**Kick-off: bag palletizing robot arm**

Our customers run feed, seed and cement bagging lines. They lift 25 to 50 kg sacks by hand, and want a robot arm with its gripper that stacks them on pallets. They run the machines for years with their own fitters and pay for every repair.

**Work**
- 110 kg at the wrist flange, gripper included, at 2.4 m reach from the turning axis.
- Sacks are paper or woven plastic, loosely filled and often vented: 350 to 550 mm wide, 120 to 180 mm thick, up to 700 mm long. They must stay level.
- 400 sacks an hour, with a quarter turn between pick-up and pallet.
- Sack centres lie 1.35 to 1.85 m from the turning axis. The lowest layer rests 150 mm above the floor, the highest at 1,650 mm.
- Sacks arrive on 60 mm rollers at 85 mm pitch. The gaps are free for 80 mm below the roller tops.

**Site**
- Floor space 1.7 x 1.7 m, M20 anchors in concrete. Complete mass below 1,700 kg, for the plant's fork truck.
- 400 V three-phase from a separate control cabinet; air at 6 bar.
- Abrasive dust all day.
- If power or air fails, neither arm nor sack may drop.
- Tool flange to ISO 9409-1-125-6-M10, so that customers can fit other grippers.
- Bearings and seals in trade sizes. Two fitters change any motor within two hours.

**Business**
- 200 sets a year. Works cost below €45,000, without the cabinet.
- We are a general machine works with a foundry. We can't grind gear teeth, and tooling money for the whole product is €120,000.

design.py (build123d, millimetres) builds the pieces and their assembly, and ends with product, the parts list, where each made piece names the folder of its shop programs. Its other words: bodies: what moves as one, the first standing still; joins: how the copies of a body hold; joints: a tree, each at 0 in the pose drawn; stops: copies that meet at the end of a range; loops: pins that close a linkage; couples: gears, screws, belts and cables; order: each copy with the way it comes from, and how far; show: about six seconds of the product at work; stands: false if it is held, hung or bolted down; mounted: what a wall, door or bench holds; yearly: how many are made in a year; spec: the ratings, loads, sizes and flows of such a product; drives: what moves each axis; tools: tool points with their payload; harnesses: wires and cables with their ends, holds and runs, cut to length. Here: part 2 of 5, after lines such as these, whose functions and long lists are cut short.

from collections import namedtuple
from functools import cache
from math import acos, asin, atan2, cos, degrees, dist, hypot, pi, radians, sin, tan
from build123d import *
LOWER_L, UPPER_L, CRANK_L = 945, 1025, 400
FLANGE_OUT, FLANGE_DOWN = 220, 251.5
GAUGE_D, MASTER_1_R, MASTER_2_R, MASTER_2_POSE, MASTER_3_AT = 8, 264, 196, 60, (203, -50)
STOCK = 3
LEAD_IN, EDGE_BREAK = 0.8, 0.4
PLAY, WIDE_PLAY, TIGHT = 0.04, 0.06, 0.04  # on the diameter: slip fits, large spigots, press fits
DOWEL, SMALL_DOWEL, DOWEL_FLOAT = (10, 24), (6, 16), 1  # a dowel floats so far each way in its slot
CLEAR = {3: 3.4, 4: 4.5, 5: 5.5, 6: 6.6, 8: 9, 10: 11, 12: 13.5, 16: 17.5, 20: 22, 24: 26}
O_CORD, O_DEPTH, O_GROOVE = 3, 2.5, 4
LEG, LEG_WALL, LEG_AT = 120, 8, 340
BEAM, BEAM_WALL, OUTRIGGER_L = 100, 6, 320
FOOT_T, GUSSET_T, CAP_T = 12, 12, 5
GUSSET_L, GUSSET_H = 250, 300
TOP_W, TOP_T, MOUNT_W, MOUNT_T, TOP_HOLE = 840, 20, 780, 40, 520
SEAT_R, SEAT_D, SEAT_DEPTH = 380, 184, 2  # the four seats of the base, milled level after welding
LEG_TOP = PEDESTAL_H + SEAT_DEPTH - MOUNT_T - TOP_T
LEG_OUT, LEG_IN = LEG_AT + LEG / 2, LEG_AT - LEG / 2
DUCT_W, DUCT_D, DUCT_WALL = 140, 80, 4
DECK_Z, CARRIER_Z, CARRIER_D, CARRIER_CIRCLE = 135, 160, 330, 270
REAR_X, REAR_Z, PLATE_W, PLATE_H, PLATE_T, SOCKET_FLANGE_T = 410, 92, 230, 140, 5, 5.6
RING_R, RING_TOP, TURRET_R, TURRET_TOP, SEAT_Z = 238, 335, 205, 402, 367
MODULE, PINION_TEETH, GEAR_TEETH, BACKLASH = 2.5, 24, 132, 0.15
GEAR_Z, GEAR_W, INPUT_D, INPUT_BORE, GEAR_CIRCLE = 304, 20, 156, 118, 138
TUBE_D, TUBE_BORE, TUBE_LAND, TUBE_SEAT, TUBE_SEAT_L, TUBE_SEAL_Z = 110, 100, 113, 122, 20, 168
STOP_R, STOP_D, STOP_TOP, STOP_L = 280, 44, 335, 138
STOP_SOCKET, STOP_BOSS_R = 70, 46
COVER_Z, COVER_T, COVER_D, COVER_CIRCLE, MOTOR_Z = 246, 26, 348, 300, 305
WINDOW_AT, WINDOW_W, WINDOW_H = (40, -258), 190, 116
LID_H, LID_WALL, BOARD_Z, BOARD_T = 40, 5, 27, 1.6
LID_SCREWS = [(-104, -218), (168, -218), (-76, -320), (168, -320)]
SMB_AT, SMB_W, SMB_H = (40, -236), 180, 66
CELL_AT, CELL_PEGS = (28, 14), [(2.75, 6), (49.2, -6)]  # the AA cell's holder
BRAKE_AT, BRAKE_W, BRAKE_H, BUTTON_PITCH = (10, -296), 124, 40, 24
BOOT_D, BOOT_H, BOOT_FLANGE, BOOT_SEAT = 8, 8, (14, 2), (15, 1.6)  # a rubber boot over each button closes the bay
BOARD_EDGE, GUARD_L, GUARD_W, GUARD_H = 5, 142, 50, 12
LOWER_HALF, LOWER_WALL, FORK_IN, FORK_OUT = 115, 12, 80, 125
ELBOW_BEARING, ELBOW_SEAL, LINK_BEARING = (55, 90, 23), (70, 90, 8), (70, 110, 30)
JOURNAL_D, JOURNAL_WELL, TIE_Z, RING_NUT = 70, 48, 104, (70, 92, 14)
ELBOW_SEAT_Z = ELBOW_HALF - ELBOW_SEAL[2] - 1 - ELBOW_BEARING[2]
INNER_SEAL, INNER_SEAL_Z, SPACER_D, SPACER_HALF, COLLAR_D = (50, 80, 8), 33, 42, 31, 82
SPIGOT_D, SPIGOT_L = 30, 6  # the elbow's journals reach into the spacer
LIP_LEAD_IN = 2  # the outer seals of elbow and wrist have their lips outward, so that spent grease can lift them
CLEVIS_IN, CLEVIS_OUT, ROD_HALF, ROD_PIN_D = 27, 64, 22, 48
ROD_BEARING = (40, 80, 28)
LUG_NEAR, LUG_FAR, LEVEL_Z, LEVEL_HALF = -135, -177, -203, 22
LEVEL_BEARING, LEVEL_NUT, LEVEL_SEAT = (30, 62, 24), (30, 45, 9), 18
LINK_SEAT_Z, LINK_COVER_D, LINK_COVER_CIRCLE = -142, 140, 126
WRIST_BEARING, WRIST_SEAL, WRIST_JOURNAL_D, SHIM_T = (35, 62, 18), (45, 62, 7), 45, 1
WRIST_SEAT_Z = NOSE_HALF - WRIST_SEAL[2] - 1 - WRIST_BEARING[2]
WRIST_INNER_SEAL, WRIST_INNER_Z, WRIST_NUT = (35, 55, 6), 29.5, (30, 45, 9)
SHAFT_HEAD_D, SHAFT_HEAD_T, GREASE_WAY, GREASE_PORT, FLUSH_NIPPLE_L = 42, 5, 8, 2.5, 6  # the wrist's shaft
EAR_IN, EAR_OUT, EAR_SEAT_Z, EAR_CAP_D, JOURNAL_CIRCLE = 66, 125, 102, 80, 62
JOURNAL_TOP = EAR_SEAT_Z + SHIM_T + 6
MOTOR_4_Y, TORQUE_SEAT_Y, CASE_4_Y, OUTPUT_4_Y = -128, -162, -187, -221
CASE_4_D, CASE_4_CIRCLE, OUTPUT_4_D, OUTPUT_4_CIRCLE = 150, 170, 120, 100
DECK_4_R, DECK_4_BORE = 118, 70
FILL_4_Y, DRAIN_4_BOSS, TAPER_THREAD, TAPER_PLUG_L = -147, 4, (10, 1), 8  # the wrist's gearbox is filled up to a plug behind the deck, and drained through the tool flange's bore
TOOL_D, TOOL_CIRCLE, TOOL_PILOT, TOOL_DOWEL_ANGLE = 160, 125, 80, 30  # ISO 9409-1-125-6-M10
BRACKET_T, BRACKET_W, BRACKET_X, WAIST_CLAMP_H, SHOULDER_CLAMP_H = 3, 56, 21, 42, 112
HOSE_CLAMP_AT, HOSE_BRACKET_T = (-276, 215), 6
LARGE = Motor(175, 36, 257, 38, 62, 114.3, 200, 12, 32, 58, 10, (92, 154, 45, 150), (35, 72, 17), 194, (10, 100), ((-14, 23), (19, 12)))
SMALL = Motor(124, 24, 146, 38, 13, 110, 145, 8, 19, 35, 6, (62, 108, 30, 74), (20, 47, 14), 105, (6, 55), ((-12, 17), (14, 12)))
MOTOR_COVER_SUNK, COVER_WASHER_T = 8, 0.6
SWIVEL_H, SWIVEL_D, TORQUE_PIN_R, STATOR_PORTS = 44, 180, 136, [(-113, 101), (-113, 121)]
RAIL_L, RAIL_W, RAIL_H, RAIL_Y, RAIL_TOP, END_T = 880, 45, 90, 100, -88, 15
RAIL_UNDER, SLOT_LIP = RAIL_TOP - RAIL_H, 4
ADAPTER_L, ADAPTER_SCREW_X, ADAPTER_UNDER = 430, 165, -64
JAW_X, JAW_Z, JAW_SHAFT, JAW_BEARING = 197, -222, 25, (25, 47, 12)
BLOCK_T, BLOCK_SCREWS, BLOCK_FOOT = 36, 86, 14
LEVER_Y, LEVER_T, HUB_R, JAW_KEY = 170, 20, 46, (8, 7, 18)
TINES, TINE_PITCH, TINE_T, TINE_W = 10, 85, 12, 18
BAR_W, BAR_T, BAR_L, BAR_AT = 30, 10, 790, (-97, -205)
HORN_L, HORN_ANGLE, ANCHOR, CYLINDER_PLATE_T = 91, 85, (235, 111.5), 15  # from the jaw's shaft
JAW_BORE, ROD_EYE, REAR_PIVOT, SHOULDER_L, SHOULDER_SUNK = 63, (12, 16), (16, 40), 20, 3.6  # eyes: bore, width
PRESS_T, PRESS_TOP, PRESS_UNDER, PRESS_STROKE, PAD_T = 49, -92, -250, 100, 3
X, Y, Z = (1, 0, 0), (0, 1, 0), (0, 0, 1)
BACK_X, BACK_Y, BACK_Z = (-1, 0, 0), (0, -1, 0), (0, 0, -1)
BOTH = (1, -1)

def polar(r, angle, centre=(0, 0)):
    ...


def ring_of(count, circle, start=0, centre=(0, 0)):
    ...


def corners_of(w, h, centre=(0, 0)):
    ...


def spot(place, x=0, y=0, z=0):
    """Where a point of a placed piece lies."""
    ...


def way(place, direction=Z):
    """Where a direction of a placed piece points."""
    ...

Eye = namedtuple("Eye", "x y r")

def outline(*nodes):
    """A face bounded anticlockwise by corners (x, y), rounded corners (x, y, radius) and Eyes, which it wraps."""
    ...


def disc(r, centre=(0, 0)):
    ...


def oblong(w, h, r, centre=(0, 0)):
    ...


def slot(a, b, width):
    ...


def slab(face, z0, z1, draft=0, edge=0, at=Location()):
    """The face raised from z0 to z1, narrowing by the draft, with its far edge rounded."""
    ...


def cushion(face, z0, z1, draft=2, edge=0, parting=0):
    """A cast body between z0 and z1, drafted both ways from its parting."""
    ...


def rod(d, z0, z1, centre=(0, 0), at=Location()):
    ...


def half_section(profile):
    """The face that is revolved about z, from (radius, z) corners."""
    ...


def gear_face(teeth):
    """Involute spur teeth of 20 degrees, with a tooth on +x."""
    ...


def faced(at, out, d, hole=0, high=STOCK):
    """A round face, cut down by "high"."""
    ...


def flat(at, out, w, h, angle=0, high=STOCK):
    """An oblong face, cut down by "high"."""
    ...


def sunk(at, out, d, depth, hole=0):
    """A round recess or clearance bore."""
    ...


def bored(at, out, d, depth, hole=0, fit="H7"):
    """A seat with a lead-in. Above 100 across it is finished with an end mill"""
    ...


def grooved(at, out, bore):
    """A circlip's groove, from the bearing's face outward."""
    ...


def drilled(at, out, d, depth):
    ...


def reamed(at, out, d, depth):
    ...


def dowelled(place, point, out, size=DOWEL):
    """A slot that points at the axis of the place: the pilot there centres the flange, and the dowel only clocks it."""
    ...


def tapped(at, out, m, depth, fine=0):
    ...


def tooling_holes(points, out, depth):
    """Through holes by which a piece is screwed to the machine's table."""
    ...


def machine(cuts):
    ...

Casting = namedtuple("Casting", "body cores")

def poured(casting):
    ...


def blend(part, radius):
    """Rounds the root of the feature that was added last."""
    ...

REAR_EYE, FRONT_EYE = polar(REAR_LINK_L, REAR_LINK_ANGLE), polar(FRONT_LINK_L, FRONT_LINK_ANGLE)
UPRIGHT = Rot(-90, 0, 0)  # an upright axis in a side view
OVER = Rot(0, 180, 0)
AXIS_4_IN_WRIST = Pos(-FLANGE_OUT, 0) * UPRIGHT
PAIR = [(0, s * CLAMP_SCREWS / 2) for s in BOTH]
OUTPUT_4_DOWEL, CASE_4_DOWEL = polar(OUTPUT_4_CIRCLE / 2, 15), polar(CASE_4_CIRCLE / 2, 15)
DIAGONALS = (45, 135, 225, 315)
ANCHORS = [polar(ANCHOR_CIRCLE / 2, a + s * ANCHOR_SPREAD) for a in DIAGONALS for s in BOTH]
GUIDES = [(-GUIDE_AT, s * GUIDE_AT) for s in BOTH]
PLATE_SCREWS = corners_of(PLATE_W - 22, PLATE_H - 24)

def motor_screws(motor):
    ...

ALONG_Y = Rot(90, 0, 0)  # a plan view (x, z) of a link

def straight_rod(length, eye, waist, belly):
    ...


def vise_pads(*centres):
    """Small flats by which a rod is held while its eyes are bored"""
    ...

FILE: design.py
@cache
def drive_rod_casting():
    with BuildPart() as p:
        add(cushion(straight_rod(LOWER_L, 54, 25, 27), -ROD_HALF + 1, ROD_HALF - 1, 4, 5))
        add(vise_pads(*corners_of(LOWER_L, 101, (LOWER_L / 2, 0))))
        for s in BOTH:
            add([slab(disc(49, (x, 0)), s * 15, s * (ROD_HALF + STOCK), 3) for x in (0, LOWER_L)])
            add(slab(slot((95, 0), (LOWER_L - 95, 0), 28), s * ROD_HALF, s * 11, 20, 3), mode=Mode.SUBTRACT)
    return Casting(p.part, [rod(70, -45, 45, (x, 0)) for x in (0, LOWER_L)])


DRIVE_ROD_CUTS = [*[faced((x, 0, s * ROD_HALF), (0, 0, s), 102, 68) for s in (-1, 1) for x in (0, LOWER_L)],
                  *[bored((x, 0, ROD_HALF), Z, ROD_BEARING[1], ROD_HALF + ROD_BEARING[2] / 2, 68, "P7") for x in (0, LOWER_L)],
                  *[grooved((x, 0, ROD_BEARING[2] / 2), Z, ROD_BEARING[1]) for x in (0, LOWER_L)]]


def make_drive_rod():
    with BuildPart() as p:
        poured(drive_rod_casting())
        machine(DRIVE_ROD_CUTS)
    return p.part


def level_rod_casting(side, length, pads):
    with BuildPart() as p:
        add([cushion(side, -16, 16, 6, 7), *vise_pads(*pads)])
        add([cushion(disc(46, (x, 0)), -LEVEL_HALF - STOCK, LEVEL_HALF + STOCK, 4) for x in (0, length)])
    return Casting(p.part, [rod(54, -45, 45, (x, 0)) for x in (0, length)])


def level_rod_cuts(length):
    return [*[faced((x, 0, s * LEVEL_HALF), (0, 0, s), 94, 52) for s in BOTH for x in (0, length)],
            *[bored((x, 0, -LEVEL_HALF), BACK_Z, LEVEL_BEARING[1], LEVEL_HALF + LEVEL_SEAT, 52, "N7") for x in (0, length)],
            *[grooved((x, 0, LEVEL_SEAT - LEVEL_BEARING[2]), BACK_Z, LEVEL_BEARING[1]) for x in (0, length)]]


@cache
def lower_rod_casting():
    """Bowed, to pass over the far gearbox."""
    far = LOWER_L
    side = outline(Eye(0, 0, 42), (215, -94, 400), (far - 215, -94, 400), Eye(far, 0, 42), (far - 75, -4, 60), (far - 225, -48, 350), (225, -48, 350), (75, -4, 60))
    return level_rod_casting(side, far, [(0, 42.5), (far, 42.5), (300, -90.5), (far - 300, -90.5)])


@cache
def upper_rod_casting():
    return level_rod_casting(straight_rod(UPPER_L, 42, 21, 23), UPPER_L, corners_of(UPPER_L, 85, (UPPER_L / 2, 0)))


def make_lower_levelling_rod():
    with BuildPart() as p:
        poured(lower_rod_casting())
        machine(level_rod_cuts(LOWER_L))
    return p.part


def make_upper_levelling_rod():
    with BuildPart() as p:
        poured(upper_rod_casting())
        machine(level_rod_cuts(UPPER_L))
    return p.part


# ======== Elbow link
LINK_MID = (LUG_NEAR + LUG_FAR) / 2
LINK_COVER_SCREWS = ring_of(4, LINK_COVER_CIRCLE, 45)


@cache
def elbow_link_casting():
    with BuildPart() as p:
        side = outline(Eye(0, 0, 70), (100, 18, 60), (225, 88, 150), Eye(*REAR_EYE, 44), (200, 172, 150), (-160, 206, 150), Eye(*FRONT_EYE, 44), (-200, 132, 150), (-85, 35, 60))
        add(cushion(side, LINK_MID - 16, LINK_MID + 16, 5, 6, LINK_MID))
        for s in BOTH:
            for window in (outline((62, 48, 14), (232, 136, 14), (28, 152, 14)), outline((-48, 56, 14), (-8, 156, 14), (-186, 174, 14))):
                add(slab(window, LINK_MID + s * 17, LINK_MID, 6), mode=Mode.SUBTRACT)
        add([cushion(disc(r, centre), LUG_FAR - STOCK, LUG_NEAR + STOCK, 3, parting=LINK_MID) for r, centre in ((74, (0, 0)), (35, REAR_EYE), (35, FRONT_EYE))])
    return Casting(p.part, [rod(100, LUG_FAR - 25, LUG_NEAR + 25)])


LINK_HOLES = tooling_holes([(x, y, LINK_MID + 16) for x, y in ((-175, 190), (226, 152))], Z, 33)
ELBOW_LINK_CUTS = [
    *LINK_HOLES,
    *[faced((*centre, z), out, d, hole) for z, out in ((LUG_NEAR, Z), (LUG_FAR, BACK_Z)) for centre, d, hole in (((0, 0), 150, 98), (REAR_EYE, 72, 0), (FRONT_EYE, 72, 0))],
    bored((0, 0, LUG_FAR), BACK_Z, LINK_BEARING[1], LINK_SEAT_Z - LUG_FAR, 98),
    *[bored((*eye, LUG_FAR), BACK_Z, LEVEL_BEARING[0], LUG_NEAR - LUG_FAR + 0.5) for eye in (REAR_EYE, FRONT_EYE)],
    *[tapped((*s, LUG_FAR), BACK_Z, 6, 16) for s in LINK_COVER_SCREWS],
]


def make_elbow_link():
    with BuildPart() as p:
        poured(elbow_link_casting())
        machine(ELBOW_LINK_CUTS)
    return p.part


# ======== Wrist housing; the wrist pivot is its origin
CASE_4_SCREWS = ring_of(12, CASE_4_CIRCLE)
JOURNAL_SCREWS = ring_of(4, JOURNAL_CIRCLE, 45)
LUG_BOSSES = [(-268, 128), (-268, 90), (-196, 108), (-196, 62)]
WRIST_CLAMP = Pos(-44, -82) * Rot(0, 0, 40) * UPRIGHT
FILL_4 = Location(Plane((DECK_4_R - FLANGE_OUT, FILL_4_Y, 0), Y, X))


@cache
def wrist_casting():
    axis = AXIS_4_IN_WRIST
    with BuildPart() as p:
        deck = outline(Eye(0, 0, DECK_4_R), (DECK_4_R, -122, 25), (DECK_4_R, 160, 25), (-62, 160, 25))
        add(slab(deck, -160, -135, 2, 7, at=axis))
        add(slab(disc(106), -158, CASE_4_Y - STOCK, 3, at=axis))
        blend(p, 4)
        add(slab(disc(13, (0, TORQUE_PIN_R)), -159, TORQUE_SEAT_Y - STOCK, 5, at=axis))
        add(slab(oblong(132, 132, 12), -137, MOTOR_4_Y + STOCK, 3, at=axis))
        arm = outline((-205, -156), (-108, -156, 30), Eye(0, 0, 50), (-170, -132, 60), (-205, -138))
        for s in BOTH:
            add(slab(arm, s * 94, s * 118, 4, 6))
            add(slab(outline((-140, -128, 6), (-104, -128, 6), (-32, -56, 6), (-58, -22, 6)), s * 119, s * 111, 20), mode=Mode.SUBTRACT)
            add(slab(disc(53), s * EAR_IN, s * EAR_OUT, 2, 4))
        lug = outline((-278, -150), (-110, -150), (-70, -70, 30), (-135, 40, 200), Eye(*FRONT_EYE, 52), (-288, 100, 200))
        add(slab(lug, LUG_NEAR - 5, -166, 3, 6))
        add(slab(outline((-150, -140), (-108, -140), (-66, -75, 8), (-92, -56, 8)), -110, -145))  # web to the far arm
        add(cushion(disc(35, FRONT_EYE), LUG_FAR - STOCK, LUG_NEAR + STOCK, 3, parting=LUG_NEAR - 6))
        add([slab(disc(13, boss), LUG_NEAR - 7, LUG_NEAR, 10) for boss in LUG_BOSSES])
        add(slab(oblong(34, 200, 4), -12, 0, at=WRIST_CLAMP))  # cross bar for the cable clamp
        add(rod(CASE_4_D - 2 * STOCK, CASE_4_Y - 5, -156, at=axis), mode=Mode.SUBTRACT)
        add(rod(DECK_4_BORE, -160, MOTOR_4_Y + 5, at=axis), mode=Mode.SUBTRACT)
    return Casting(p.part, [])


EAR_BORES = [bored((0, 0, s * EAR_SEAT_Z), (0, 0, s), WRIST_JOURNAL_D, EAR_SEAT_Z - EAR_IN + 1) for s in BOTH]
LUG_HOLES = [tapped((*boss, LUG_NEAR), Z, 6, 33) for boss in LUG_BOSSES]
DECK_HOLES = tooling_holes([spot(AXIS_4_IN_WRIST, x, y, -160) for x, y in ((-60, 102), (100, 66), (100, -66))], BACK_Y, 26)


def wrist_cuts():
    axis = AXIS_4_IN_WRIST
    pin = spot(axis, 0, TORQUE_PIN_R, TORQUE_SEAT_Y)
    cuts = [faced(spot(axis, z=CASE_4_Y), BACK_Y, 214, 140), faced(spot(axis, z=-153), BACK_Y, CASE_4_D - 8, 68), bored(spot(axis, z=CASE_4_Y), BACK_Y, CASE_4_D, 34, 140),
            flat(spot(axis, z=MOTOR_4_Y), Y, 140, 140), bored(spot(axis, z=MOTOR_4_Y), Y, SMALL.pilot, 11, 68),
            faced((*FRONT_EYE, LUG_NEAR), Z, 74, LEVEL_BEARING[0]), faced((*FRONT_EYE, LUG_FAR), BACK_Z, 74),
            bored((*FRONT_EYE, LUG_FAR), BACK_Z, LEVEL_BEARING[0], LUG_NEAR - LUG_FAR + STOCK + 1),
            *[tapped(spot(axis, *s, CASE_4_Y), BACK_Y, 8, 18) for s in CASE_4_SCREWS],
            *[tapped(spot(axis, *s, MOTOR_4_Y), Y, 8, 15) for s in motor_screws(SMALL)],
            *LUG_HOLES, *DECK_HOLES, faced(pin, BACK_Y, 30), tapped(pin, BACK_Y, 10, 16), dowelled(axis * Pos(0, 0, CASE_4_Y), CASE_4_DOWEL, BACK_Y, SMALL_DOWEL),
            *[drilled(spot(WRIST_CLAMP, *s, -12), way(WRIST_CLAMP, BACK_Z), CLEAR[6], 13) for s in PAIR],
            tapped(spot(FILL_4), X, TAPER_THREAD[0], TAPER_PLUG_L + 2, TAPER_THREAD[1]), drilled(spot(FILL_4), X, 8, DECK_4_R - DECK_4_BORE / 2 + 1)]
    for s in BOTH:
        out = (0, 0, s)
        cuts += [bored((0, 0, s * EAR_OUT), out, EAR_CAP_D, EAR_OUT - EAR_SEAT_Z), *[tapped((*c, s * EAR_SEAT_Z), out, 6, 14) for c in JOURNAL_SCREWS]]
    return cuts + EAR_BORES


def make_wrist_housing():
    with BuildPart() as p:
        poured(wrist_casting())
        machine(wrist_cuts())
    return p.part


# ======== Covers and boards
def octagon(flats, corner, r=6):
    h, c = flats / 2, flats / 2 - corner
    return outline(*[(x, y, r) for x, y in ((h, -c), (h, c), (c, h), (-c, h), (-h, c), (-h, -c), (-c, -h), (c, -h))])


def motor_cover_screws(motor):
    return corners_of(motor.flats - 2 * motor.corner - 20, motor.flats - 20)


def motor_cover_casting(motor):
    with BuildPart() as p:
        add(slab(octagon(motor.flats + 1, motor.corner, 9), -STOCK, motor.cover, 1.5, 4))
        add(slab(octagon(motor.flats - 11, motor.corner - 3), -STOCK - 1, motor.cover - 6, 2, 3), mode=Mode.SUBTRACT)
        add([slab(disc(8.5, s), motor.cover - 4, -STOCK, 1.5) for s in motor_cover_screws(motor)])
    return Casting(p.part, [])


def cover_seat(motor):
    return motor.length + motor.cover - MOTOR_COVER_SUNK


def motor_cover_cuts(motor):
    screws = motor_cover_screws(motor)
    return [flat((0, 0, 0), BACK_Z, motor.flats + 4, motor.flats + 4),
            *[drilled((*s, motor.cover), Z, CLEAR[5], motor.cover + 1) for s in screws], *[sunk((*s, motor.cover), Z, 11, MOTOR_COVER_SUNK, CLEAR[5]) for s in screws]]


def make_motor_cover(motor=LARGE):
    with BuildPart() as p:
        poured(motor_cover_casting(motor))
        machine(motor_cover_cuts(motor))
    return p.part


def make_wrist_motor_cover():
    return make_motor_cover(SMALL)


SMB_HOLES = corners_of(SMB_W - 2 * BOARD_EDGE, SMB_H - 2 * BOARD_EDGE)
BRAKE_HOLES = corners_of(BRAKE_W - 2 * BOARD_EDGE, BRAKE_H - 2 * BOARD_EDGE)
SMB_IN_LID, BRAKE_IN_LID = Pos(*SMB_AT, BOARD_Z) * OVER, Pos(*BRAKE_AT, BOARD_Z) * OVER
BOARD_POSTS = [*[spot(SMB_IN_LID, *h) for h in SMB_HOLES], *[spot(BRAKE_IN_LID, *h) for h in BRAKE_HOLES]]
BUTTONS = [((k - 1.5) * BUTTON_PITCH, 0) for k in range(4)]
GUARD_SCREWS = [(x, s * 18) for x in (-46, 0, 46) for s in BOTH]
GUARD_IN_LID = Pos(*BRAKE_AT, LID_H)


@cache
def board_cover_casting():
    with BuildPart() as p:
        add(slab(outline((-97, -337, 16), (188, -337, 16), (184, -150, 16), (-139, -160, 12)), -STOCK, LID_H, 3, 6))
        add(slab(disc(COVER_D / 2 + 6), LID_H + 1, -STOCK - 1, 3), mode=Mode.SUBTRACT)
        add(slab(oblong(WINDOW_W + 10, WINDOW_H + 16, 10, WINDOW_AT), -STOCK - 1, LID_H - LID_WALL, 2, 3), mode=Mode.SUBTRACT)
        add([slab(disc(6, post[:2]), LID_H - LID_WALL + 1, BOARD_Z, 8) for post in BOARD_POSTS])
    return Casting(p.part, [])


BOARD_COVER_CUTS = [
    flat((24, -244, 0), BACK_Z, 336, 196),
    *[tapped(post, BACK_Z, 3, 8) for post in BOARD_POSTS],
    *[drilled((*s, LID_H), Z, CLEAR[6], LID_H + 1) for s in LID_SCREWS], *[sunk((*s, LID_H), Z, 11, 7, CLEAR[6]) for s in LID_SCREWS],
    *[drilled(spot(GUARD_IN_LID, *b), Z, 9, LID_WALL + 1) for b in BUTTONS],
    *[tapped(spot(GUARD_IN_LID, *s), Z, 3, LID_WALL + 1.5) for s in GUARD_SCREWS],
]


def make_board_cover():
    with BuildPart() as p:
        poured(board_cover_casting())
        machine(BOARD_COVER_CUTS)
    return p.part


def guard_face():
    return slot(((GUARD_W - GUARD_L) / 2, 0), ((GUARD_L - GUARD_W) / 2, 0), GUARD_W)


GUARD_CUTS = [*[drilled((*b, GUARD_H), Z, 9, GUARD_H + 1) for b in BUTTONS], *[sunk((*b, GUARD_H), Z, 20, 9, 9) for b in BUTTONS],
              *[drilled((*s, GUARD_H), Z, CLEAR[3], GUARD_H + 1) for s in GUARD_SCREWS], *[sunk((*b, 0), BACK_Z, *BOOT_SEAT) for b in BUTTONS]]


def plate(face, thickness, cuts=()):
    with BuildPart() as p:
        extrude(face, thickness, dir=Z)
        if cuts:
            machine(cuts)
    return p.part


def pierced(face, d, centres):
    return face.make_holes([disc(d / 2, c).outer_wire() for c in centres])


def make_button_guard():
    return plate(guard_face(), GUARD_H, GUARD_CUTS)


def make_measuring_board():
    return plate(pierced(pierced(oblong(SMB_W, SMB_H, 2), 3.2, SMB_HOLES), 2.6, [spot(Pos(*CELL_AT), *peg)[:2] for peg in CELL_PEGS]), BOARD_T)


def make_brake_release_board():
    return plate(pierced(oblong(BRAKE_W, BRAKE_H, 2), 3.2, BRAKE_HOLES), BOARD_T)


# ======== Sheet pieces of the arm
POWER_AT, MEASURING_AT, CUSTOMER_AT, AIR_AT = (-38, -2), (40, 18), (40, -20), (72, -2)
POWER_HOLES = (103, 32)  # heavy-duty housing, size 16 B
POWER_SCREWS = corners_of(*POWER_HOLES, POWER_AT)
CONNECTOR_PLATE_CUTS = [*[tapped((*s, PLATE_T), Z, 4, PLATE_T + 2) for s in POWER_SCREWS],
                        *[tapped((*s, PLATE_T), Z, m, PLATE_T + 3, 1.5) for s, m in ((MEASURING_AT, 20), (CUSTOMER_AT, 20), (AIR_AT, 16))]]


def connector_plate_face():
    return pierced(oblong(PLATE_W, PLATE_H, 8), CLEAR[6], PLATE_SCREWS).make_holes([oblong(84, 35, 3, POWER_AT).outer_wire()])


def make_connector_plate():
    return plate(connector_plate_face(), PLATE_T, CONNECTOR_PLATE_CUTS)


BRACKET_EDGE = 12

def angle_bracket(height):
    t, x, top = BRACKET_T, BRACKET_X, height + BRACKET_EDGE
    with BuildPart() as p:
        extrude(Plane.XZ * outline((-BRACKET_EDGE, 0), (x, 0, 2 * t), (x, top), (x - t, top), (x - t, t, t), (-BRACKET_EDGE, t)), BRACKET_W / 2, both=True)
        with Locations(*PAIR, *[Pos(x, y, height) * Rot(0, 90, 0) for _, y in PAIR]):
            Cylinder(CLEAR[6] / 2, 3 * t, mode=Mode.SUBTRACT)
    return p.part


def make_waist_cable_bracket():
    return angle_bracket(WAIST_CLAMP_H)


def make_shoulder_cable_bracket():
    return angle_bracket(SHOULDER_CLAMP_H)


def hose_bracket_face():
    return pierced(outline((-290, 76, 6), (-254, 76, 6), (-254, 145, 6), (-262, 160, 6), (-262, 248, 6), (-290, 248, 6)), CLEAR[6], LUG_BOSSES[:2])


HOSE_BRACKET_CUTS = [tapped((HOSE_CLAMP_AT[0], HOSE_CLAMP_AT[1] + y, HOSE_BRACKET_T), Z, 6, HOSE_BRACKET_T + 2) for _, y in PAIR]


def make_hose_bracket():
    return plate(hose_bracket_face(), HOSE_BRACKET_T, HOSE_BRACKET_CUTS)


# ======== Turned pieces: (radius, z) corners of the outside and of the bore, both with z rising; thread: (d, pitch, from, to); seal: (d, z) of an O-ring's groove
Turned = namedtuple("Turned", "outside inside thread cuts seal", defaults=((), None, (), None))


def turned(piece):
    bore = list(piece.inside) or [(0, piece.outside[0][1]), (0, piece.outside[-1][1])]
    with BuildPart() as p:
        revolve(half_section([*piece.outside, *bore[::-1]]), Axis.Z)
        if piece.seal:
            add(o_ring_groove(*piece.seal), mode=Mode.SUBTRACT)
        if piece.cuts:
            machine(piece.cuts)
    return p.part


def bush(bore, outside, length):
    return Turned([(outside / 2, 0, 0.5), (outside / 2, length, 0.5)], [(bore / 2, 0, 0.5), (bore / 2, length, 0.5)])


def elbow_journal(nut_z, beyond_fork):
    """Pressed into the fork. It slides in its bearing's cone, so that no pressing force passes through the rollers."""
    seat, r, end, cone, track = ELBOW_SEAT_Z + ELBOW_BEARING[2], JOURNAL_D / 2, nut_z + RING_NUT[2] + 2, (ELBOW_BEARING[0] - PLAY / 2) / 2, INNER_SEAL[0] / 2
    spigot, tip = (SPIGOT_D - PLAY / 2) / 2, SPACER_HALF - SPIGOT_L
    return Turned([(spigot, tip, LEAD_IN), (spigot, SPACER_HALF), (track, SPACER_HALF, 1.5), (track, ELBOW_SEAT_Z), (cone, ELBOW_SEAT_Z, 1), (cone, seat), (FORK_FIT, seat, LIP_LEAD_IN), *beyond_fork,
                   (r - 1.6, nut_z - 6), (r - 1.6, nut_z - 1), (r, nut_z - 1), (r, end, 1.5)],
                  [(CLEAR[20] / 2, tip), (CLEAR[20] / 2, TIE_Z), (JOURNAL_WELL / 2, TIE_Z), (JOURNAL_WELL / 2, end, 1)], (JOURNAL_D, 2, nut_z - 1, end))


# The tie rod clamps both journals solid on the spacer, whose length sets the bearings' preload. The near ring nut draws the far journal's collar against the fork.
LINK_NUT_Z, FORK_FIT, LINK_FIT = -LINK_SEAT_Z + LINK_BEARING[2], (JOURNAL_D + TIGHT) / 2, (JOURNAL_D - PLAY) / 2
NEAR_JOURNAL = elbow_journal(FORK_OUT, [(FORK_FIT, FORK_OUT - 6, 1)])
FAR_JOURNAL = elbow_journal(LINK_NUT_Z, [(FORK_FIT, FORK_OUT), (COLLAR_D / 2, FORK_OUT, 0.5), (COLLAR_D / 2, -LINK_SEAT_Z, 0.5), (LINK_FIT, -LINK_SEAT_Z), (LINK_FIT, LINK_NUT_Z - 6)])
ELBOW_SPACER = bush(SPIGOT_D, SPACER_D, 2 * SPACER_HALF)
NUT_SLOT, COVER_FIT = 2.5, RING_NUT[1] / 2 + 0.15  # two set screws hold the cover in the ring nut's slots
ELBOW_COVER = Turned([(56, 0, 0.5), (56, 20, 3), (39, 20), (39, 26, 2), (20, 26), (20, 30, 1.5)],
                     [(COVER_FIT, 0, 1), (COVER_FIT, 17), (10, 17), (10, 19), (0, 25), (0, 30)], None, [tapped((s * 56, 0, RING_NUT[2] / 2), (s, 0, 0), 5, 12) for s in BOTH])
LINK_COVER = Turned([(LINK_BEARING[1] / 2 - 0.1, -5, 0.5), (LINK_BEARING[1] / 2 - 0.1, 0), (LINK_COVER_D / 2, 0, 0.5), (LINK_COVER_D / 2, 6, 1), (54, 6), (54, 16, 2), (20, 16), (20, 22, 1.5)],
                    [(49.5, -5, 0.5), (49.5, 12.5), (10, 12.5), (10, 13.5), (0, 19.5), (0, 22)], None, [drilled((*s, 6), Z, CLEAR[6], 7) for s in LINK_COVER_SCREWS])
PIN_SEAT_Z, PIN_FIT = CLEVIS_OUT - 5, (ROD_PIN_D - PLAY) / 2
ROD_PIN = Turned([(ROD_BEARING[0] / 2, -45, 1), (ROD_BEARING[0] / 2, ROD_BEARING[2] / 2), (PIN_FIT, ROD_BEARING[2] / 2, 0.5), (PIN_FIT, PIN_SEAT_Z), (28, PIN_SEAT_Z), (28, PIN_SEAT_Z + 4, 1)],
                 cuts=[tapped((0, 0, -45), BACK_Z, 12, 28), tapped((0, 0, PIN_SEAT_Z + 4), Z, 16, 24)])
SLEEVE_SCREW_Z = 51
ROD_SLEEVE = Turned([(PIN_FIT, ROD_BEARING[2] / 2, 0.5), (PIN_FIT, PIN_SEAT_Z), (28, PIN_SEAT_Z), (28, PIN_SEAT_Z + 4, 1)],
                    [((ROD_BEARING[0] + PLAY) / 2, ROD_BEARING[2] / 2, 0.5), ((ROD_BEARING[0] + PLAY) / 2, 46), (CLEAR[12] / 2, 46), (CLEAR[12] / 2, SLEEVE_SCREW_Z), (10, SLEEVE_SCREW_Z), (10, PIN_SEAT_Z + 4, 0.5)])
# The levelling pins run from their heads, at z = 0, toward the far side.
LEVEL_BEARING_Z = LUG_NEAR - LEVEL_Z - LEVEL_SEAT
LEVEL_NUT_Z = LEVEL_BEARING_Z + LEVEL_BEARING[2]
LEVEL_PIN_END = LEVEL_NUT_Z + LEVEL_NUT[2] + 2
LEVEL_PIN = Turned([(26, -5, 1.5), (26, 0), (14.98, 0), (14.98, LEVEL_NUT_Z - 5), (13.8, LEVEL_NUT_Z - 5), (13.8, LEVEL_NUT_Z - 1), (15, LEVEL_NUT_Z - 1), (15, LEVEL_PIN_END, 1.2)],
                   thread=(30, 1.5, LEVEL_NUT_Z - 1, LEVEL_PIN_END), cuts=[drilled((s * 17, 0, -5), BACK_Z, 5, 2.5) for s in BOTH])  # holes for a pin spanner
LEVEL_SPACER = bush(LEVEL_BEARING[0] + 0.1, 40, LEVEL_BEARING_Z - (LUG_NEAR - LUG_FAR))
# The wrist's shaft runs through both cones and both hollow journals, and keeps them in line. Its lock nut sets the bearings' preload.
# Shims fill the gaps under the journals' flanges, and two threads jack each journal out
WRIST_FIT, WRIST_SHOULDER_Z, EAR_FIT = (WRIST_BEARING[0] - PLAY / 2) / 2, WRIST_SEAT_Z + WRIST_BEARING[2], (WRIST_JOURNAL_D - PLAY) / 2
JOURNAL_HOLES = [*[drilled((*s, JOURNAL_TOP), Z, CLEAR[6], 7) for s in JOURNAL_SCREWS], *[tapped((*s, JOURNAL_TOP), Z, 6, 8) for s in ring_of(2, JOURNAL_CIRCLE + 2)]]
WRIST_JOURNAL = Turned([(EAR_FIT, WRIST_SHOULDER_Z, LIP_LEAD_IN), (EAR_FIT, EAR_SEAT_Z + SHIM_T), (38, EAR_SEAT_Z + SHIM_T, 0.5), (38, JOURNAL_TOP, 0.5)],
                       [(WRIST_BEARING[0] / 2, WRIST_SHOULDER_Z, 0.5), (WRIST_BEARING[0] / 2, JOURNAL_TOP, LEAD_IN)], None, JOURNAL_HOLES)
# The shaft runs from its head, at z = 0, toward the far side. From each end a grease way leads to a port between cone and inner seal.
WRIST_NUT_Z = 2 * JOURNAL_TOP
WRIST_SHAFT_END = WRIST_NUT_Z + WRIST_NUT[2] + 2
GREASE_WAYS = [cut for end_z, s in ((-SHAFT_HEAD_T, -1), (WRIST_SHAFT_END, 1)) for port_z in [JOURNAL_TOP + s * WRIST_SEAT_Z] for cut in (
    tapped((0, 0, end_z), (0, 0, s), TAPER_THREAD[0], 8, TAPER_THREAD[1]), drilled((0, 0, end_z), (0, 0, s), GREASE_WAY, abs(end_z - port_z) + GREASE_PORT),
    drilled((WRIST_FIT, 0, port_z), X, GREASE_PORT, WRIST_FIT - 2))]
WRIST_SHAFT = Turned([(SHAFT_HEAD_D / 2, -SHAFT_HEAD_T, 1), (SHAFT_HEAD_D / 2, 0), (WRIST_FIT, 0), (WRIST_FIT, WRIST_NUT_Z - 5, LIP_LEAD_IN), (13.8, WRIST_NUT_Z - 5), (13.8, WRIST_NUT_Z - 1),
                      (WRIST_NUT[0] / 2, WRIST_NUT_Z - 1), (WRIST_NUT[0] / 2, WRIST_SHAFT_END, 1.2)], thread=(WRIST_NUT[0], 1.5, WRIST_NUT_Z - 1, WRIST_SHAFT_END),
                     cuts=[*GREASE_WAYS, *[drilled((s * 14, 0, -SHAFT_HEAD_T), BACK_Z, 5, 2.5) for s in BOTH]])  # with holes for a pin spanner
# The stop pin goes into the frame at its full thickness. In a crash it bends, taking 3.9 kJ in 21 degrees, and is then replaced.
STOP_FIT = (STOP_D - PLAY) / 2
STOP_PIN = Turned([(18, -STOP_L, 3), (18, -STOP_L + 45), (STOP_FIT, -STOP_L + 55), (STOP_FIT, STOP_SOCKET, 2)], cuts=[tapped((0, 0, STOP_SOCKET), Z, 10, 20)])
TORQUE_PIN = Turned([(7, -110, 1), (7, 0, 0.5), (3.9, 0), (3.9, 3.5), (5, 3.5), (5, 13, 1)], thread=(10, 1.5, 3.5, 13), cuts=[drilled((7, 0, -40), X, 5, 15)])
# The tube's foot is shut in between the base and the waist reducer's carrier, and its O-ring keeps it from turning.
TUBE_FOOT = CARRIER_Z - TUBE_SEAT_L
CABLE_TUBE = Turned([((TUBE_SEAT - WIDE_PLAY) / 2, TUBE_FOOT, 1), ((TUBE_SEAT - WIDE_PLAY) / 2, CARRIER_Z - 0.2), (TUBE_LAND / 2, CARRIER_Z - 0.2),
                     (TUBE_LAND / 2, TUBE_SEAL_Z + 5), (TUBE_D / 2, TUBE_SEAL_Z + 11), (TUBE_D / 2, TURRET_TOP + 2, 2.5)],
                    [(TUBE_BORE / 2, TUBE_FOOT, 1), (TUBE_BORE / 2, TURRET_TOP + 2, 1)], seal=(TUBE_LAND, TUBE_SEAL_Z))
FLANGE_H = OUTPUT_4_Y + FLANGE_DOWN
OUTPUT_4_SCREWS, TOOL_SCREWS, TOOL_DOWEL = [polar(OUTPUT_4_CIRCLE / 2, post + a) for post in (60, 180, 300) for a in (-18, 18)], ring_of(6, TOOL_CIRCLE), polar(TOOL_CIRCLE / 2, TOOL_DOWEL_ANGLE)
TOOL_FLANGE = Turned([((TOOL_D - PLAY) / 2, 0, 1), ((TOOL_D - PLAY) / 2, FLANGE_H + 2, 1)],
                     [(TOOL_PILOT / 2, 0, LEAD_IN), (TOOL_PILOT / 2, 8), (12.5, 8), (12.5, FLANGE_H), (OUTPUT_4_D / 2, FLANGE_H), (OUTPUT_4_D / 2, FLANGE_H + 2, 0.5)], None,
                     [*[drilled((*s, 0), BACK_Z, CLEAR[8], FLANGE_H + 0.5) for s in OUTPUT_4_SCREWS], *[sunk((*s, 0), BACK_Z, 14.5, 12, CLEAR[8]) for s in OUTPUT_4_SCREWS],
                      *[tapped((*s, 0), BACK_Z, 10, 19) for s in TOOL_SCREWS], reamed((*TOOL_DOWEL, 0), BACK_Z, DOWEL[0], DOWEL[1] / 2),
                      dowelled(Pos(0, 0, FLANGE_H), OUTPUT_4_DOWEL, Z, SMALL_DOWEL), reamed((0, TOOL_D / 2, FLANGE_H / 2), Y, GAUGE_D, 12)])


def make_near_elbow_journal():
    return turned(NEAR_JOURNAL)


def make_far_elbow_journal():
    return turned(FAR_JOURNAL)


def make_elbow_spacer():
    return turned(ELBOW_SPACER)


def make_elbow_cover():
    return turned(ELBOW_COVER)


def make_link_cover():
    return turned(LINK_COVER)


def make_rod_pin():
    return turned(ROD_PIN)


def make_rod_sleeve():
    return turned(ROD_SLEEVE)


def make_levelling_pin():
    return turned(LEVEL_PIN)


def make_levelling_spacer():
    return turned(LEVEL_SPACER)


def make_wrist_journal():
    return turned(WRIST_JOURNAL)


def make_wrist_shaft():
    return turned(WRIST_SHAFT)


def make_stop_pin():
    return turned(STOP_PIN)


def make_torque_pin():
    return turned(TORQUE_PIN)


def make_cable_tube():
    return turned(CABLE_TUBE)


def make_tool_flange():
    return turned(TOOL_FLANGE)


# ======== Waist gears, from their lower faces
GEAR_SCREWS, INPUT_TOP = ring_of(6, GEAR_CIRCLE), GEAR_Z + 4 - CARRIER_Z
GEAR_TIP, PINION_TIP, PINION_L, DISH_D = MODULE * (GEAR_TEETH / 2 + 1), MODULE * (PINION_TEETH / 2 + 1), 46, 270
SET_SCREW_Z = 33
CENTRE_GEAR = Turned([(GEAR_TIP, 0), (GEAR_TIP, GEAR_W)], [(INPUT_D / 2, 0, LEAD_IN), (INPUT_D / 2, 4), (INPUT_BORE / 2, 4), (INPUT_BORE / 2, 14), (DISH_D / 2, 14), (DISH_D / 2, GEAR_W)], None,
                     [drilled((*s, 14), Z, CLEAR[8], 11) for s in GEAR_SCREWS])
GEAR_HOLES = tooling_holes([(*c, GEAR_W) for c in ring_of(4, DISH_D + 26)], Z, GEAR_W + 1)
PINION = Turned([(PINION_TIP, -1), (PINION_TIP, GEAR_W + 1), (26, GEAR_W + 1), (26, PINION_L, 1)], [(LARGE.shaft / 2, -1, LEAD_IN), (LARGE.shaft / 2, PINION_L, LEAD_IN)], None,
                [tapped((-26, 0, SET_SCREW_Z), BACK_X, 6, 12)])
KEY_RISE = 3.3  # keyways to DIN 6885


def keyway(shaft, width, z0, z1):
    return Solid.make_box(shaft / 2 + KEY_RISE, width, z1 - z0, Plane((0, -width / 2, z0)))


def make_centre_gear():
    with BuildPart() as p:
        extrude(gear_face(GEAR_TEETH), GEAR_W, dir=Z)
        revolve(half_section([(0, 0), *[c[:2] for c in CENTRE_GEAR.inside], (0, GEAR_W)]), Axis.Z, mode=Mode.SUBTRACT)
        machine([bored((0, 0, 0), BACK_Z, INPUT_D, 4), *CENTRE_GEAR.cuts, *GEAR_HOLES])
    return p.part


def make_waist_pinion():
    with BuildPart() as p:
        add(turned(PINION))
        extrude(Pos(0, 0, -2) * gear_face(PINION_TEETH), PINION_L + 4, dir=Z, mode=Mode.INTERSECT)
        add(keyway(LARGE.shaft, LARGE.key, -2, PINION_L + 1), mode=Mode.SUBTRACT)
    return p.part


# ======== Gripper
RAIL_EDGE = RAIL_Y + RAIL_W / 2
ADAPTER_SCREWS = corners_of(2 * ADAPTER_SCREW_X, 2 * RAIL_Y)


@cache
def adapter_casting():
    sole, half = RAIL_TOP - STOCK, ADAPTER_L / 2
    with BuildPart() as p:
        add([slab(oblong(ADAPTER_L - 4, 14, 4, (0, s * (RAIL_EDGE - 6))), sole, -27, 1.5) for s in BOTH])  # side webs
        add(slab(outline((-half, -100), (half, -100), (half, -79), (105, -28, 20), (-105, -28, 20), (-half, -79)), -200, 200, at=ALONG_Y), mode=Mode.INTERSECT)
        add([slab(oblong(ADAPTER_L, RAIL_W + 5, 8, (0, s * RAIL_Y)), sole, RAIL_TOP + BLOCK_FOOT, 2) for s in BOTH])
        add(slab(oblong(206, 2 * RAIL_EDGE - 8, 12), sole, -SWIVEL_H + STOCK, 2))
        add(slab(oblong(178, 208, 16), sole - 1, ADAPTER_UNDER, 3, 4), mode=Mode.SUBTRACT)
    return Casting(p.part, [])


FLANGE_HOLES = [drilled((*s, -SWIVEL_H + STOCK), Z, CLEAR[10], 24) for s in TOOL_SCREWS]
BEAM_HOLES = [drilled((*s, RAIL_TOP - STOCK), BACK_Z, CLEAR[8], BLOCK_FOOT + STOCK + 1) for s in ADAPTER_SCREWS]
ADAPTER_CUTS = [
    flat((0, 0, RAIL_TOP), BACK_Z, ADAPTER_L + 8, 2 * RAIL_EDGE + 12),
    faced((0, 0, -SWIVEL_H), Z, SWIVEL_D + 4), bored((0, 0, -SWIVEL_H), Z, TOOL_PILOT, 21),
    *FLANGE_HOLES, *BEAM_HOLES, reamed((*TOOL_DOWEL, -SWIVEL_H), Z, DOWEL[0], DOWEL[1] / 2),
]


def make_gripper_adapter():
    with BuildPart() as p:
        poured(adapter_casting())
        machine(ADAPTER_CUTS)
    return p.part


def rail_section():
    """Corners of a 45 x 90 profile with six slots of 10, and of its hollow."""
    w, h = RAIL_W / 2, RAIL_H / 2
    groove = [(-5, 0), (-5, SLOT_LIP), (-10, SLOT_LIP), (-10, 7.5), (-5, 12.5), (5, 12.5), (10, 7.5), (10, SLOT_LIP), (5, SLOT_LIP), (5, 0)]
    half = [(-w, -h), *[(u, v - h) for u, v in groove], (w, -h), *[(w - v, at + u) for at in (-h / 2, h / 2) for u, v in groove]]
    return half + [(-u, -v) for u, v in half], [(-18, -8), (-8, -8), (-5, -14), (5, -14), (8, -8), (18, -8), (18, 8), (8, 8), (5, 14), (-5, 14), (-8, 8), (-18, 8)]


RAIL_CUTS = [tapped((s * RAIL_L / 2, 0, t * RAIL_H / 4), (s, 0, 0), 8, 20) for s in BOTH for t in BOTH]


def make_gripper_beam():
    outer, hollow = rail_section()
    with BuildPart() as p:
        with BuildSketch(Plane.YZ):
            Polygon(*outer, align=None)
            Polygon(*hollow, align=None, mode=Mode.SUBTRACT)
        extrude(amount=RAIL_L / 2, both=True)
        machine(RAIL_CUTS)
    return p.part


RAIL_MID = RAIL_TOP - RAIL_H / 2
END_SCREWS = corners_of(2 * RAIL_Y, RAIL_H / 2, (0, RAIL_MID))


def end_plate_face():
    return oblong(2 * RAIL_EDGE - 2, RAIL_H, 5, (0, RAIL_MID)).make_holes([oblong(120, 46, 15, (0, RAIL_MID)).outer_wire()])


END_PLATE_CUTS = [drilled((*s, END_T), Z, CLEAR[8], END_T + 1) for s in END_SCREWS]


def make_end_plate():
    return plate(end_plate_face(), END_T, END_PLATE_CUTS)


BLOCK_H, BLOCK_SLOT_Z = RAIL_UNDER - JAW_Z, BLOCK_T - RAIL_W / 2
TIE_SCREWS = [(s * 22, BLOCK_H - 10) for s in BOTH]


def block_face():
    foot = BLOCK_H - BLOCK_FOOT
    return outline(Eye(0, 0, 31), (31, foot, 5.5), (54, foot, 2), (54, BLOCK_H, 1), (-54, BLOCK_H, 1), (-54, foot, 2), (-31, foot, 5.5))


BLOCK_CUTS = [sunk((0, 0, BLOCK_T), Z, 41, BLOCK_T + 0.5), bored((0, 0, BLOCK_T), Z, JAW_BEARING[1], JAW_BEARING[2], 41, "N7"),
              *[drilled((s * BLOCK_SCREWS / 2, BLOCK_H, BLOCK_SLOT_Z), Y, CLEAR[8], BLOCK_FOOT + 1) for s in BOTH], *[tapped((*s, BLOCK_T), Z, 8, 18) for s in TIE_SCREWS]]


def make_bearing_block():
    return plate(block_face(), BLOCK_T, BLOCK_CUTS)


# A jaw's blocks and its cylinder slide together in the beams' slots, from 30 inward to 115 outward, for sacks up to 600 wide.
SLOT_SCREWS = corners_of(80, RAIL_H / 2, (15, RAIL_MID - JAW_Z))
CYLINDER_PLATE_CUTS = [*[drilled((*s, CYLINDER_PLATE_T), Z, CLEAR[8], CYLINDER_PLATE_T + 1) for s in SLOT_SCREWS + TIE_SCREWS], tapped((*ANCHOR, CYLINDER_PLATE_T), Z, 10, CYLINDER_PLATE_T + 3)]
PLATE_Y, CYLINDER_Y = RAIL_EDGE + CYLINDER_PLATE_T, LEVER_Y + (LEVER_T + SHOULDER_L - SHOULDER_SUNK) / 2
POST_BASE, POST_L, POST_WASHER_T = 30, 71.5, 4
CYLINDER_POST = Turned([(20, 0, 0.5), (20, POST_BASE, 1), (REAR_PIVOT[0] / 2 - PLAY, POST_BASE), (REAR_PIVOT[0] / 2 - PLAY, POST_L, 0.3)], [(5.25, 0), (5.25, POST_L)])


def cylinder_plate_face():
    top = BLOCK_H + RAIL_H - 5
    return outline((-38, 24, 6), (40, 24, 20), (70, BLOCK_H + 6, 20), Eye(*ANCHOR, 22), (70, top), (-38, top, 6))


def make_cylinder_plate():
    return plate(cylinder_plate_face(), CYLINDER_PLATE_T, CYLINDER_PLATE_CUTS)


def make_cylinder_post():
    return turned(CYLINDER_POST)


# The jaws are drawn shut, in side view about their shaft, with +x outward.
BEARING_OUT, SHAFT_END = RAIL_EDGE, LEVER_Y + LEVER_T / 2 - 0.5
JAW_SHAFT_TURNED = Turned([(JAW_SHAFT / 2, -SHAFT_END, 1), (JAW_SHAFT / 2, JAW_BEARING[2] - BEARING_OUT), (15, JAW_BEARING[2] - BEARING_OUT),
                           (15, BEARING_OUT - JAW_BEARING[2]), (JAW_SHAFT / 2, BEARING_OUT - JAW_BEARING[2]), (JAW_SHAFT / 2, SHAFT_END, 1)],
                          cuts=[tapped((0, 0, s * SHAFT_END), (0, 0, s), 10, 22) for s in BOTH])
KEY_FLOOR, KEY_Y = JAW_SHAFT / 2 - 4, LEVER_Y - 0.8
JAW_SPACER = bush(JAW_SHAFT + 0.2, 31, LEVER_Y - LEVER_T / 2 - BEARING_OUT)
CAP_SCREWS = ring_of(6, 44, 30)
HUB_CAP = Turned([(28, 0, 0.5), (28, 6, 1)], [(CLEAR[10] / 2, 0), (CLEAR[10] / 2, 6)], None, [drilled((*s, 6), Z, CLEAR[4], 7) for s in CAP_SCREWS])


def make_jaw_shaft():
    with BuildPart() as p:
        add(turned(JAW_SHAFT_TURNED))
        with BuildSketch(Plane.YZ.offset(KEY_FLOOR)):
            with Locations((0, KEY_Y), (0, -KEY_Y)):
                SlotOverall(JAW_KEY[2], JAW_KEY[0], rotation=90)
        extrude(amount=10, mode=Mode.SUBTRACT)
    return p.part


def make_jaw_spacer():
    return turned(JAW_SPACER)


def make_hub_cap():
    return turned(HUB_CAP)


BAR_OUT = TINE_W / 2 + BAR_T
HORN = polar(HORN_L, HORN_ANGLE)


def lever_face(horn):
    arm = [(BAR_OUT, -50, 10), (BAR_OUT, -224, 3), (38, -224, 8), (42, -142, 30), (66, -114, 20), (72, -26, 24)]
    return outline(Eye(0, 0, HUB_R), *arm, Eye(0, 0, HUB_R), (21, 45, 12), Eye(*HORN, 14), (-15, 47, 12)) if horn else outline(Eye(0, 0, HUB_R), *arm)


def lever_cuts(horn):
    eye = [tapped((*HORN, LEVER_T), Z, 10, LEVER_T + 3.5), *[sunk((*HORN, z), out, ROD_EYE[0], SHOULDER_SUNK) for z, out in ((LEVER_T, Z), (0, BACK_Z))]]
    return [bored((0, 0, LEVER_T), Z, JAW_SHAFT, LEVER_T + 0.5), *[tapped((*s, LEVER_T), Z, 4, LEVER_T + 1.5) for s in CAP_SCREWS],
            *[tapped((BAR_OUT, y, LEVER_T / 2), BACK_X, 8, 12.5) for y in BAR_AT], *eye * horn]


def make_jaw_lever(horn=False):
    with BuildPart() as p:
        extrude(lever_face(horn), LEVER_T, dir=Z)
        machine(lever_cuts(horn))
        add(keyway(JAW_SHAFT, JAW_KEY[0], -1, LEVER_T + 1), mode=Mode.SUBTRACT)
    return p.part


def make_drive_lever():
    return make_jaw_lever(True)


TINE_AT = [(k - (TINES - 1) / 2) * TINE_PITCH for k in range(TINES)]
BAR_CUTS = [*[drilled((BAR_T / 2, 0, z), X, CLEAR[6], BAR_T + 1) for z in TINE_AT], *[drilled((BAR_T / 2, 0, s * LEVER_Y), X, CLEAR[8], BAR_T + 1) for s in BOTH]]


def make_tine_bar():
    with BuildPart() as p:
        Box(BAR_T, BAR_W, BAR_L)
        machine(BAR_CUTS)
    return p.part


def tine_face():
    w = TINE_W / 2
    return outline((w, -258, 26), (w, -80, 3), (-w, -80, 3), (-w, -238, 10), Eye(-164, -242, 2.5))


TINE_CUTS = [tapped((TINE_W / 2, y, TINE_T / 2), X, 6, 12) for y in BAR_AT]


def make_tine():
    return plate(tine_face(), TINE_T, TINE_CUTS)


PAD_FLAT, PAD_LIP, PAD_ANGLE, PAD_W, PAD_SCREWS = 190, 30, 20, 170, corners_of(96, 26)
PRESS_Y = RAIL_EDGE + PRESS_T / 2
PRESS_SCREWS = corners_of(46, RAIL_H / 2, (0, RAIL_MID))


def make_press_plate():
    """Its top is at z = 0; both ends are turned up on an inner radius of one thickness."""
    with BuildPart() as p:
        with BuildSketch(Plane.XZ):
            with BuildLine():
                sole = Line((0, -PAD_T / 2), (PAD_FLAT / 2, -PAD_T / 2))
                bend = JernArc(sole @ 1, sole % 1, 1.5 * PAD_T, PAD_ANGLE)
                PolarLine(bend @ 1, PAD_LIP, PAD_ANGLE)
            trace(line_width=PAD_T)
        extrude(amount=PAD_W / 2, both=True)
        mirror(about=Plane.YZ)
        with Locations(*PAD_SCREWS):
            Hole(CLEAR[6] / 2)
    return p.part


# ======== Pedestal; tubes lie along z
def tube(w, h, wall, length):
    with BuildPart() as p:
        with BuildSketch():
            RectangleRounded(w, h, 2 * wall)
            RectangleRounded(w - 2 * wall, h - 2 * wall, wall, mode=Mode.SUBTRACT)
        extrude(amount=length)
        machine([tube_vent(w, wall)])
    return p.part


def tube_vent(w, wall):
    return drilled((w / 2, 0, 260), X, 6, wall + 1)


LEG_TUBE, TOP_RAIL_TUBE = (LEG, LEG, LEG_WALL, LEG_TOP - FOOT_T), (LEG, LEG, LEG_WALL, 2 * LEG_IN)
BEAM_TUBE, OUTRIGGER_TUBE = (BEAM, BEAM, BEAM_WALL, 2 * LEG_IN), (BEAM, BEAM, BEAM_WALL, OUTRIGGER_L)
DUCT_TUBE = (DUCT_W, DUCT_D, DUCT_WALL, 640)


def make_leg():
    return tube(*LEG_TUBE)


def make_top_rail():
    return tube(*TOP_RAIL_TUBE)


def make_floor_beam():
    return tube(*BEAM_TUBE)


def make_outrigger():
    return tube(*OUTRIGGER_TUBE)


def make_cable_duct():
    return tube(*DUCT_TUBE)


def gusset_face():
    return outline((15, 0), (GUSSET_L, 0), (GUSSET_L, 15), (15, GUSSET_H), (0, GUSSET_H), (0, 15))


def end_cap_face():
    return oblong(BEAM - 4, BEAM - 4, 10)


FOOT_NEAR, FOOT_FAR, FLOOR_HOLE = LEG_IN - 12, LEG_OUT + OUTRIGGER_L + 14, CLEAR[20]
FRONT_FOOT_HOLES = [drilled((*c, FOOT_T), Z, FLOOR_HOLE, FOOT_T + 1) for c in ((FOOT_FAR - 50, LEG_OUT + 50), (FOOT_FAR - 80, FOOT_FAR - 80), (LEG_OUT + 50, FOOT_FAR - 50))]
REAR_FOOT_HOLES = [drilled((-88, FOOT_FAR - y, FOOT_T), Z, FLOOR_HOLE, FOOT_T + 1) for y in (45, 245)]


def front_foot_face():
    a, b = FOOT_NEAR, FOOT_FAR
    c = b - 70
    return outline((a, a, 10), (b, a, 10), (b, c, 10), (c, b, 10), (a, b, 10))


def rear_foot_face():
    return oblong(LEG + 72, FOOT_FAR - FOOT_NEAR, 10, (-26, (FOOT_FAR + FOOT_NEAR) / 2))


def top_plate_face():
    return pierced(oblong(TOP_W, TOP_W, 10), TOP_HOLE + 40, [(0, 0)])


def mounting_plate_face():
    return pierced(oblong(MOUNT_W, MOUNT_W, 20), TOP_HOLE, [(0, 0)])


MOUNT_SEAT = MOUNT_T - SEAT_DEPTH
MOUNT_HOLES, TOP_PLATE_HOLES = (tooling_holes([(*c, t) for c in ring_of(4, TOP_HOLE + 80)], Z, t + 1) for t in (MOUNT_T, TOP_T))  # they also line the two plates up for welding
MOUNT_CUTS = [*MOUNT_HOLES, *[faced((*polar(SEAT_R, a), MOUNT_SEAT), Z, SEAT_D, high=SEAT_DEPTH) for a in DIAGONALS],
              *[tapped((*a, MOUNT_SEAT), Z, 24, MOUNT_SEAT + 6) for a in ANCHORS], *[reamed((*g, MOUNT_SEAT), Z, 20, MOUNT_SEAT + 1) for g in GUIDES]]


def make_gusset():
    return plate(gusset_face(), GUSSET_T)


def make_end_cap():
    return plate(end_cap_face(), CAP_T)


def make_front_foot():
    return plate(front_foot_face(), FOOT_T, FRONT_FOOT_HOLES)


def make_rear_foot():
    return plate(rear_foot_face(), FOOT_T, REAR_FOOT_HOLES)


def make_top_plate():
    return plate(top_plate_face(), TOP_T, TOP_PLATE_HOLES)


def make_mounting_plate():
    return plate(mounting_plate_face(), MOUNT_T, MOUNT_CUTS)


# ======== Bought: servo motors, from the flange face; the shaft points to -z, the sockets to -y
def spun(*profile):
    with BuildPart() as p:
        revolve(half_section(profile), Axis.Z)
    return p.part


def annulus(bore, outside, z0, z1):
    return spun((bore / 2, z0), (outside / 2, z0), (outside / 2, z1), (bore / 2, z1))


def o_ring_groove(d, z):
    return annulus(d - 2 * O_DEPTH, d + 1, z - O_GROOVE / 2, z + O_GROOVE / 2)


def socket_pad(motor):
    return Location(Plane((0, -motor.flats / 2 - 7, motor.length - 17), X, BACK_Y))


def motor_sockets(motor):
    return [socket_pad(motor) * Pos(x, 0, 4) for x, _ in motor.sockets]


def motor_races(motor):
    return 2, motor.wall - 2 - motor.bearing[2]

def motor_housing(m):
    with BuildPart() as p:
        extrude(octagon(m.flats, 7, 4), m.block, dir=Z)
        extrude(octagon(m.flats - 1, m.corner), m.length, dir=Z)
        add(spun((0, -10), ((m.pilot - PLAY) / 2, -10, 1), ((m.pilot - PLAY) / 2, 0), (0, 0)))
        add(slab(oblong(0.4 * m.flats, 30, 4), -9, 0, at=socket_pad(m)))
        add([rod(d, -5, 0, at=socket) for (_, d), socket in zip(m.sockets, motor_sockets(m))])
        if m == LARGE:  # plug in the flange block
            plug = Location(Plane((50, -m.flats / 2, 44), X, BACK_Y))
            add(rod(22, -1, 2, at=plug))
            add(hexagon(8, -3, 3).moved(plug), mode=Mode.SUBTRACT)
        rooms = [o_ring_groove(m.pilot, -5), rod(m.bearing[0] + 8, -11, m.length), rod(m.flats - 36, m.wall, m.length),
                 rod(m.stack[1], 4 + m.bearing[2], motor_races(m)[1] - 2), *[rod(m.bearing[1], z, z + m.bearing[2]) for z in motor_races(m)]]
        for room in rooms:
            add(room, mode=Mode.SUBTRACT)
        add([rod(CLEAR[m.screw], 0, m.block, s) for s in motor_screws(m)], mode=Mode.SUBTRACT)
        add([rod(2 * m.screw + 2, m.block, m.length, s) for s in motor_screws(m)], mode=Mode.SUBTRACT)
        add([rod(5, m.length - 14, m.length, s) for s in motor_cover_screws(m)], mode=Mode.SUBTRACT)
    return p.part


def motor_stator(m):
    bore, outside, z0, z1 = m.stack
    with BuildPart() as p:
        add(annulus(bore, outside, z0, z1))
        add(annulus(bore + 8, outside - 14, z0 - bore / 7, z1 + bore / 7))  # end windings
    return p.part


def motor_rotor(m):
    bore, _, z0, z1 = m.stack
    journal, front, rear = (m.bearing[0] - PLAY) / 2, motor_races(m)[0] + m.bearing[2] + 0.1, motor_races(m)[1] - 0.1
    with BuildPart() as p:
        add(spun((0, -m.reach), (m.shaft / 2, -m.reach, 1), (m.shaft / 2, -17), (journal, -17), (journal, front), (journal + 3, front), (journal + 3, z0), (bore / 2 - 1, z0), (bore / 2 - 1, z1),
                 (journal + 3, z1), (journal + 3, rear), (journal, rear), (journal, m.length - 14), (8, m.length - 14), (8, m.length + 14), (0, m.length + 14)))
        add(Solid.make_box(m.shaft / 2 + 3, m.key, m.reach - 22, Plane((0, -m.key / 2, 3 - m.reach))))  # key
        add(rod(m.draw[0], -m.reach, 2 * m.draw[0] - m.reach), mode=Mode.SUBTRACT)  # tapped centre hole
    return p.part


def motor_bearing(m):
    return annulus(m.bearing[0], m.bearing[1], 0, m.bearing[2])


def motor_brake(m):
    with BuildPart() as p:
        add(annulus(m.bearing[0] + 0.5, m.flats - 40, m.wall, m.length - 12))
        add(annulus(m.flats - 60, m.flats, m.wall + 7, m.wall + 12), mode=Mode.SUBTRACT)  # the friction disc between its plates
    return p.part


def resolver():
    return annulus(16.6, 52, 0, 26)


# ======== Bought: cycloidal reducers
def race_rooms(rv, play=0):
    return [annulus(rv.output - 16 - play, rv.output + 14, z - play, z + rv.race_w + play) for z in rv.races]


def main_bearing(rv):
    return annulus(rv.output - 16, rv.output + 14, 0, rv.race_w)


def dowel_seat(centre, z, size=DOWEL):
    return rod(size[0], z - size[1] / 2, z + size[1] / 2, centre)


def reducer_case(rv, outside, seal, pin, screws, m, scallop=None):
    z0, z1 = rv.races[0] + rv.race_w + 2, rv.races[1] - 2
    with BuildPart() as p:
        add(spun((rv.output / 2 + 0.3, outside[0][1]), *outside, (rv.output / 2 + 0.3, outside[-1][1])))
        add([*race_rooms(rv), o_ring_groove(*seal), pin], mode=Mode.SUBTRACT)
        add([rod(rv.pin_d, z0, z1, c) for c in ring_of(rv.pins, rv.output + 1)])  # ring pins
        add([rod(CLEAR[m], outside[0][1] - 1, outside[-1][1], s) for s in screws], mode=Mode.SUBTRACT)
        if scallop:
            add([rod(24, 0, scallop, s) for s in screws], mode=Mode.SUBTRACT)
    return p.part
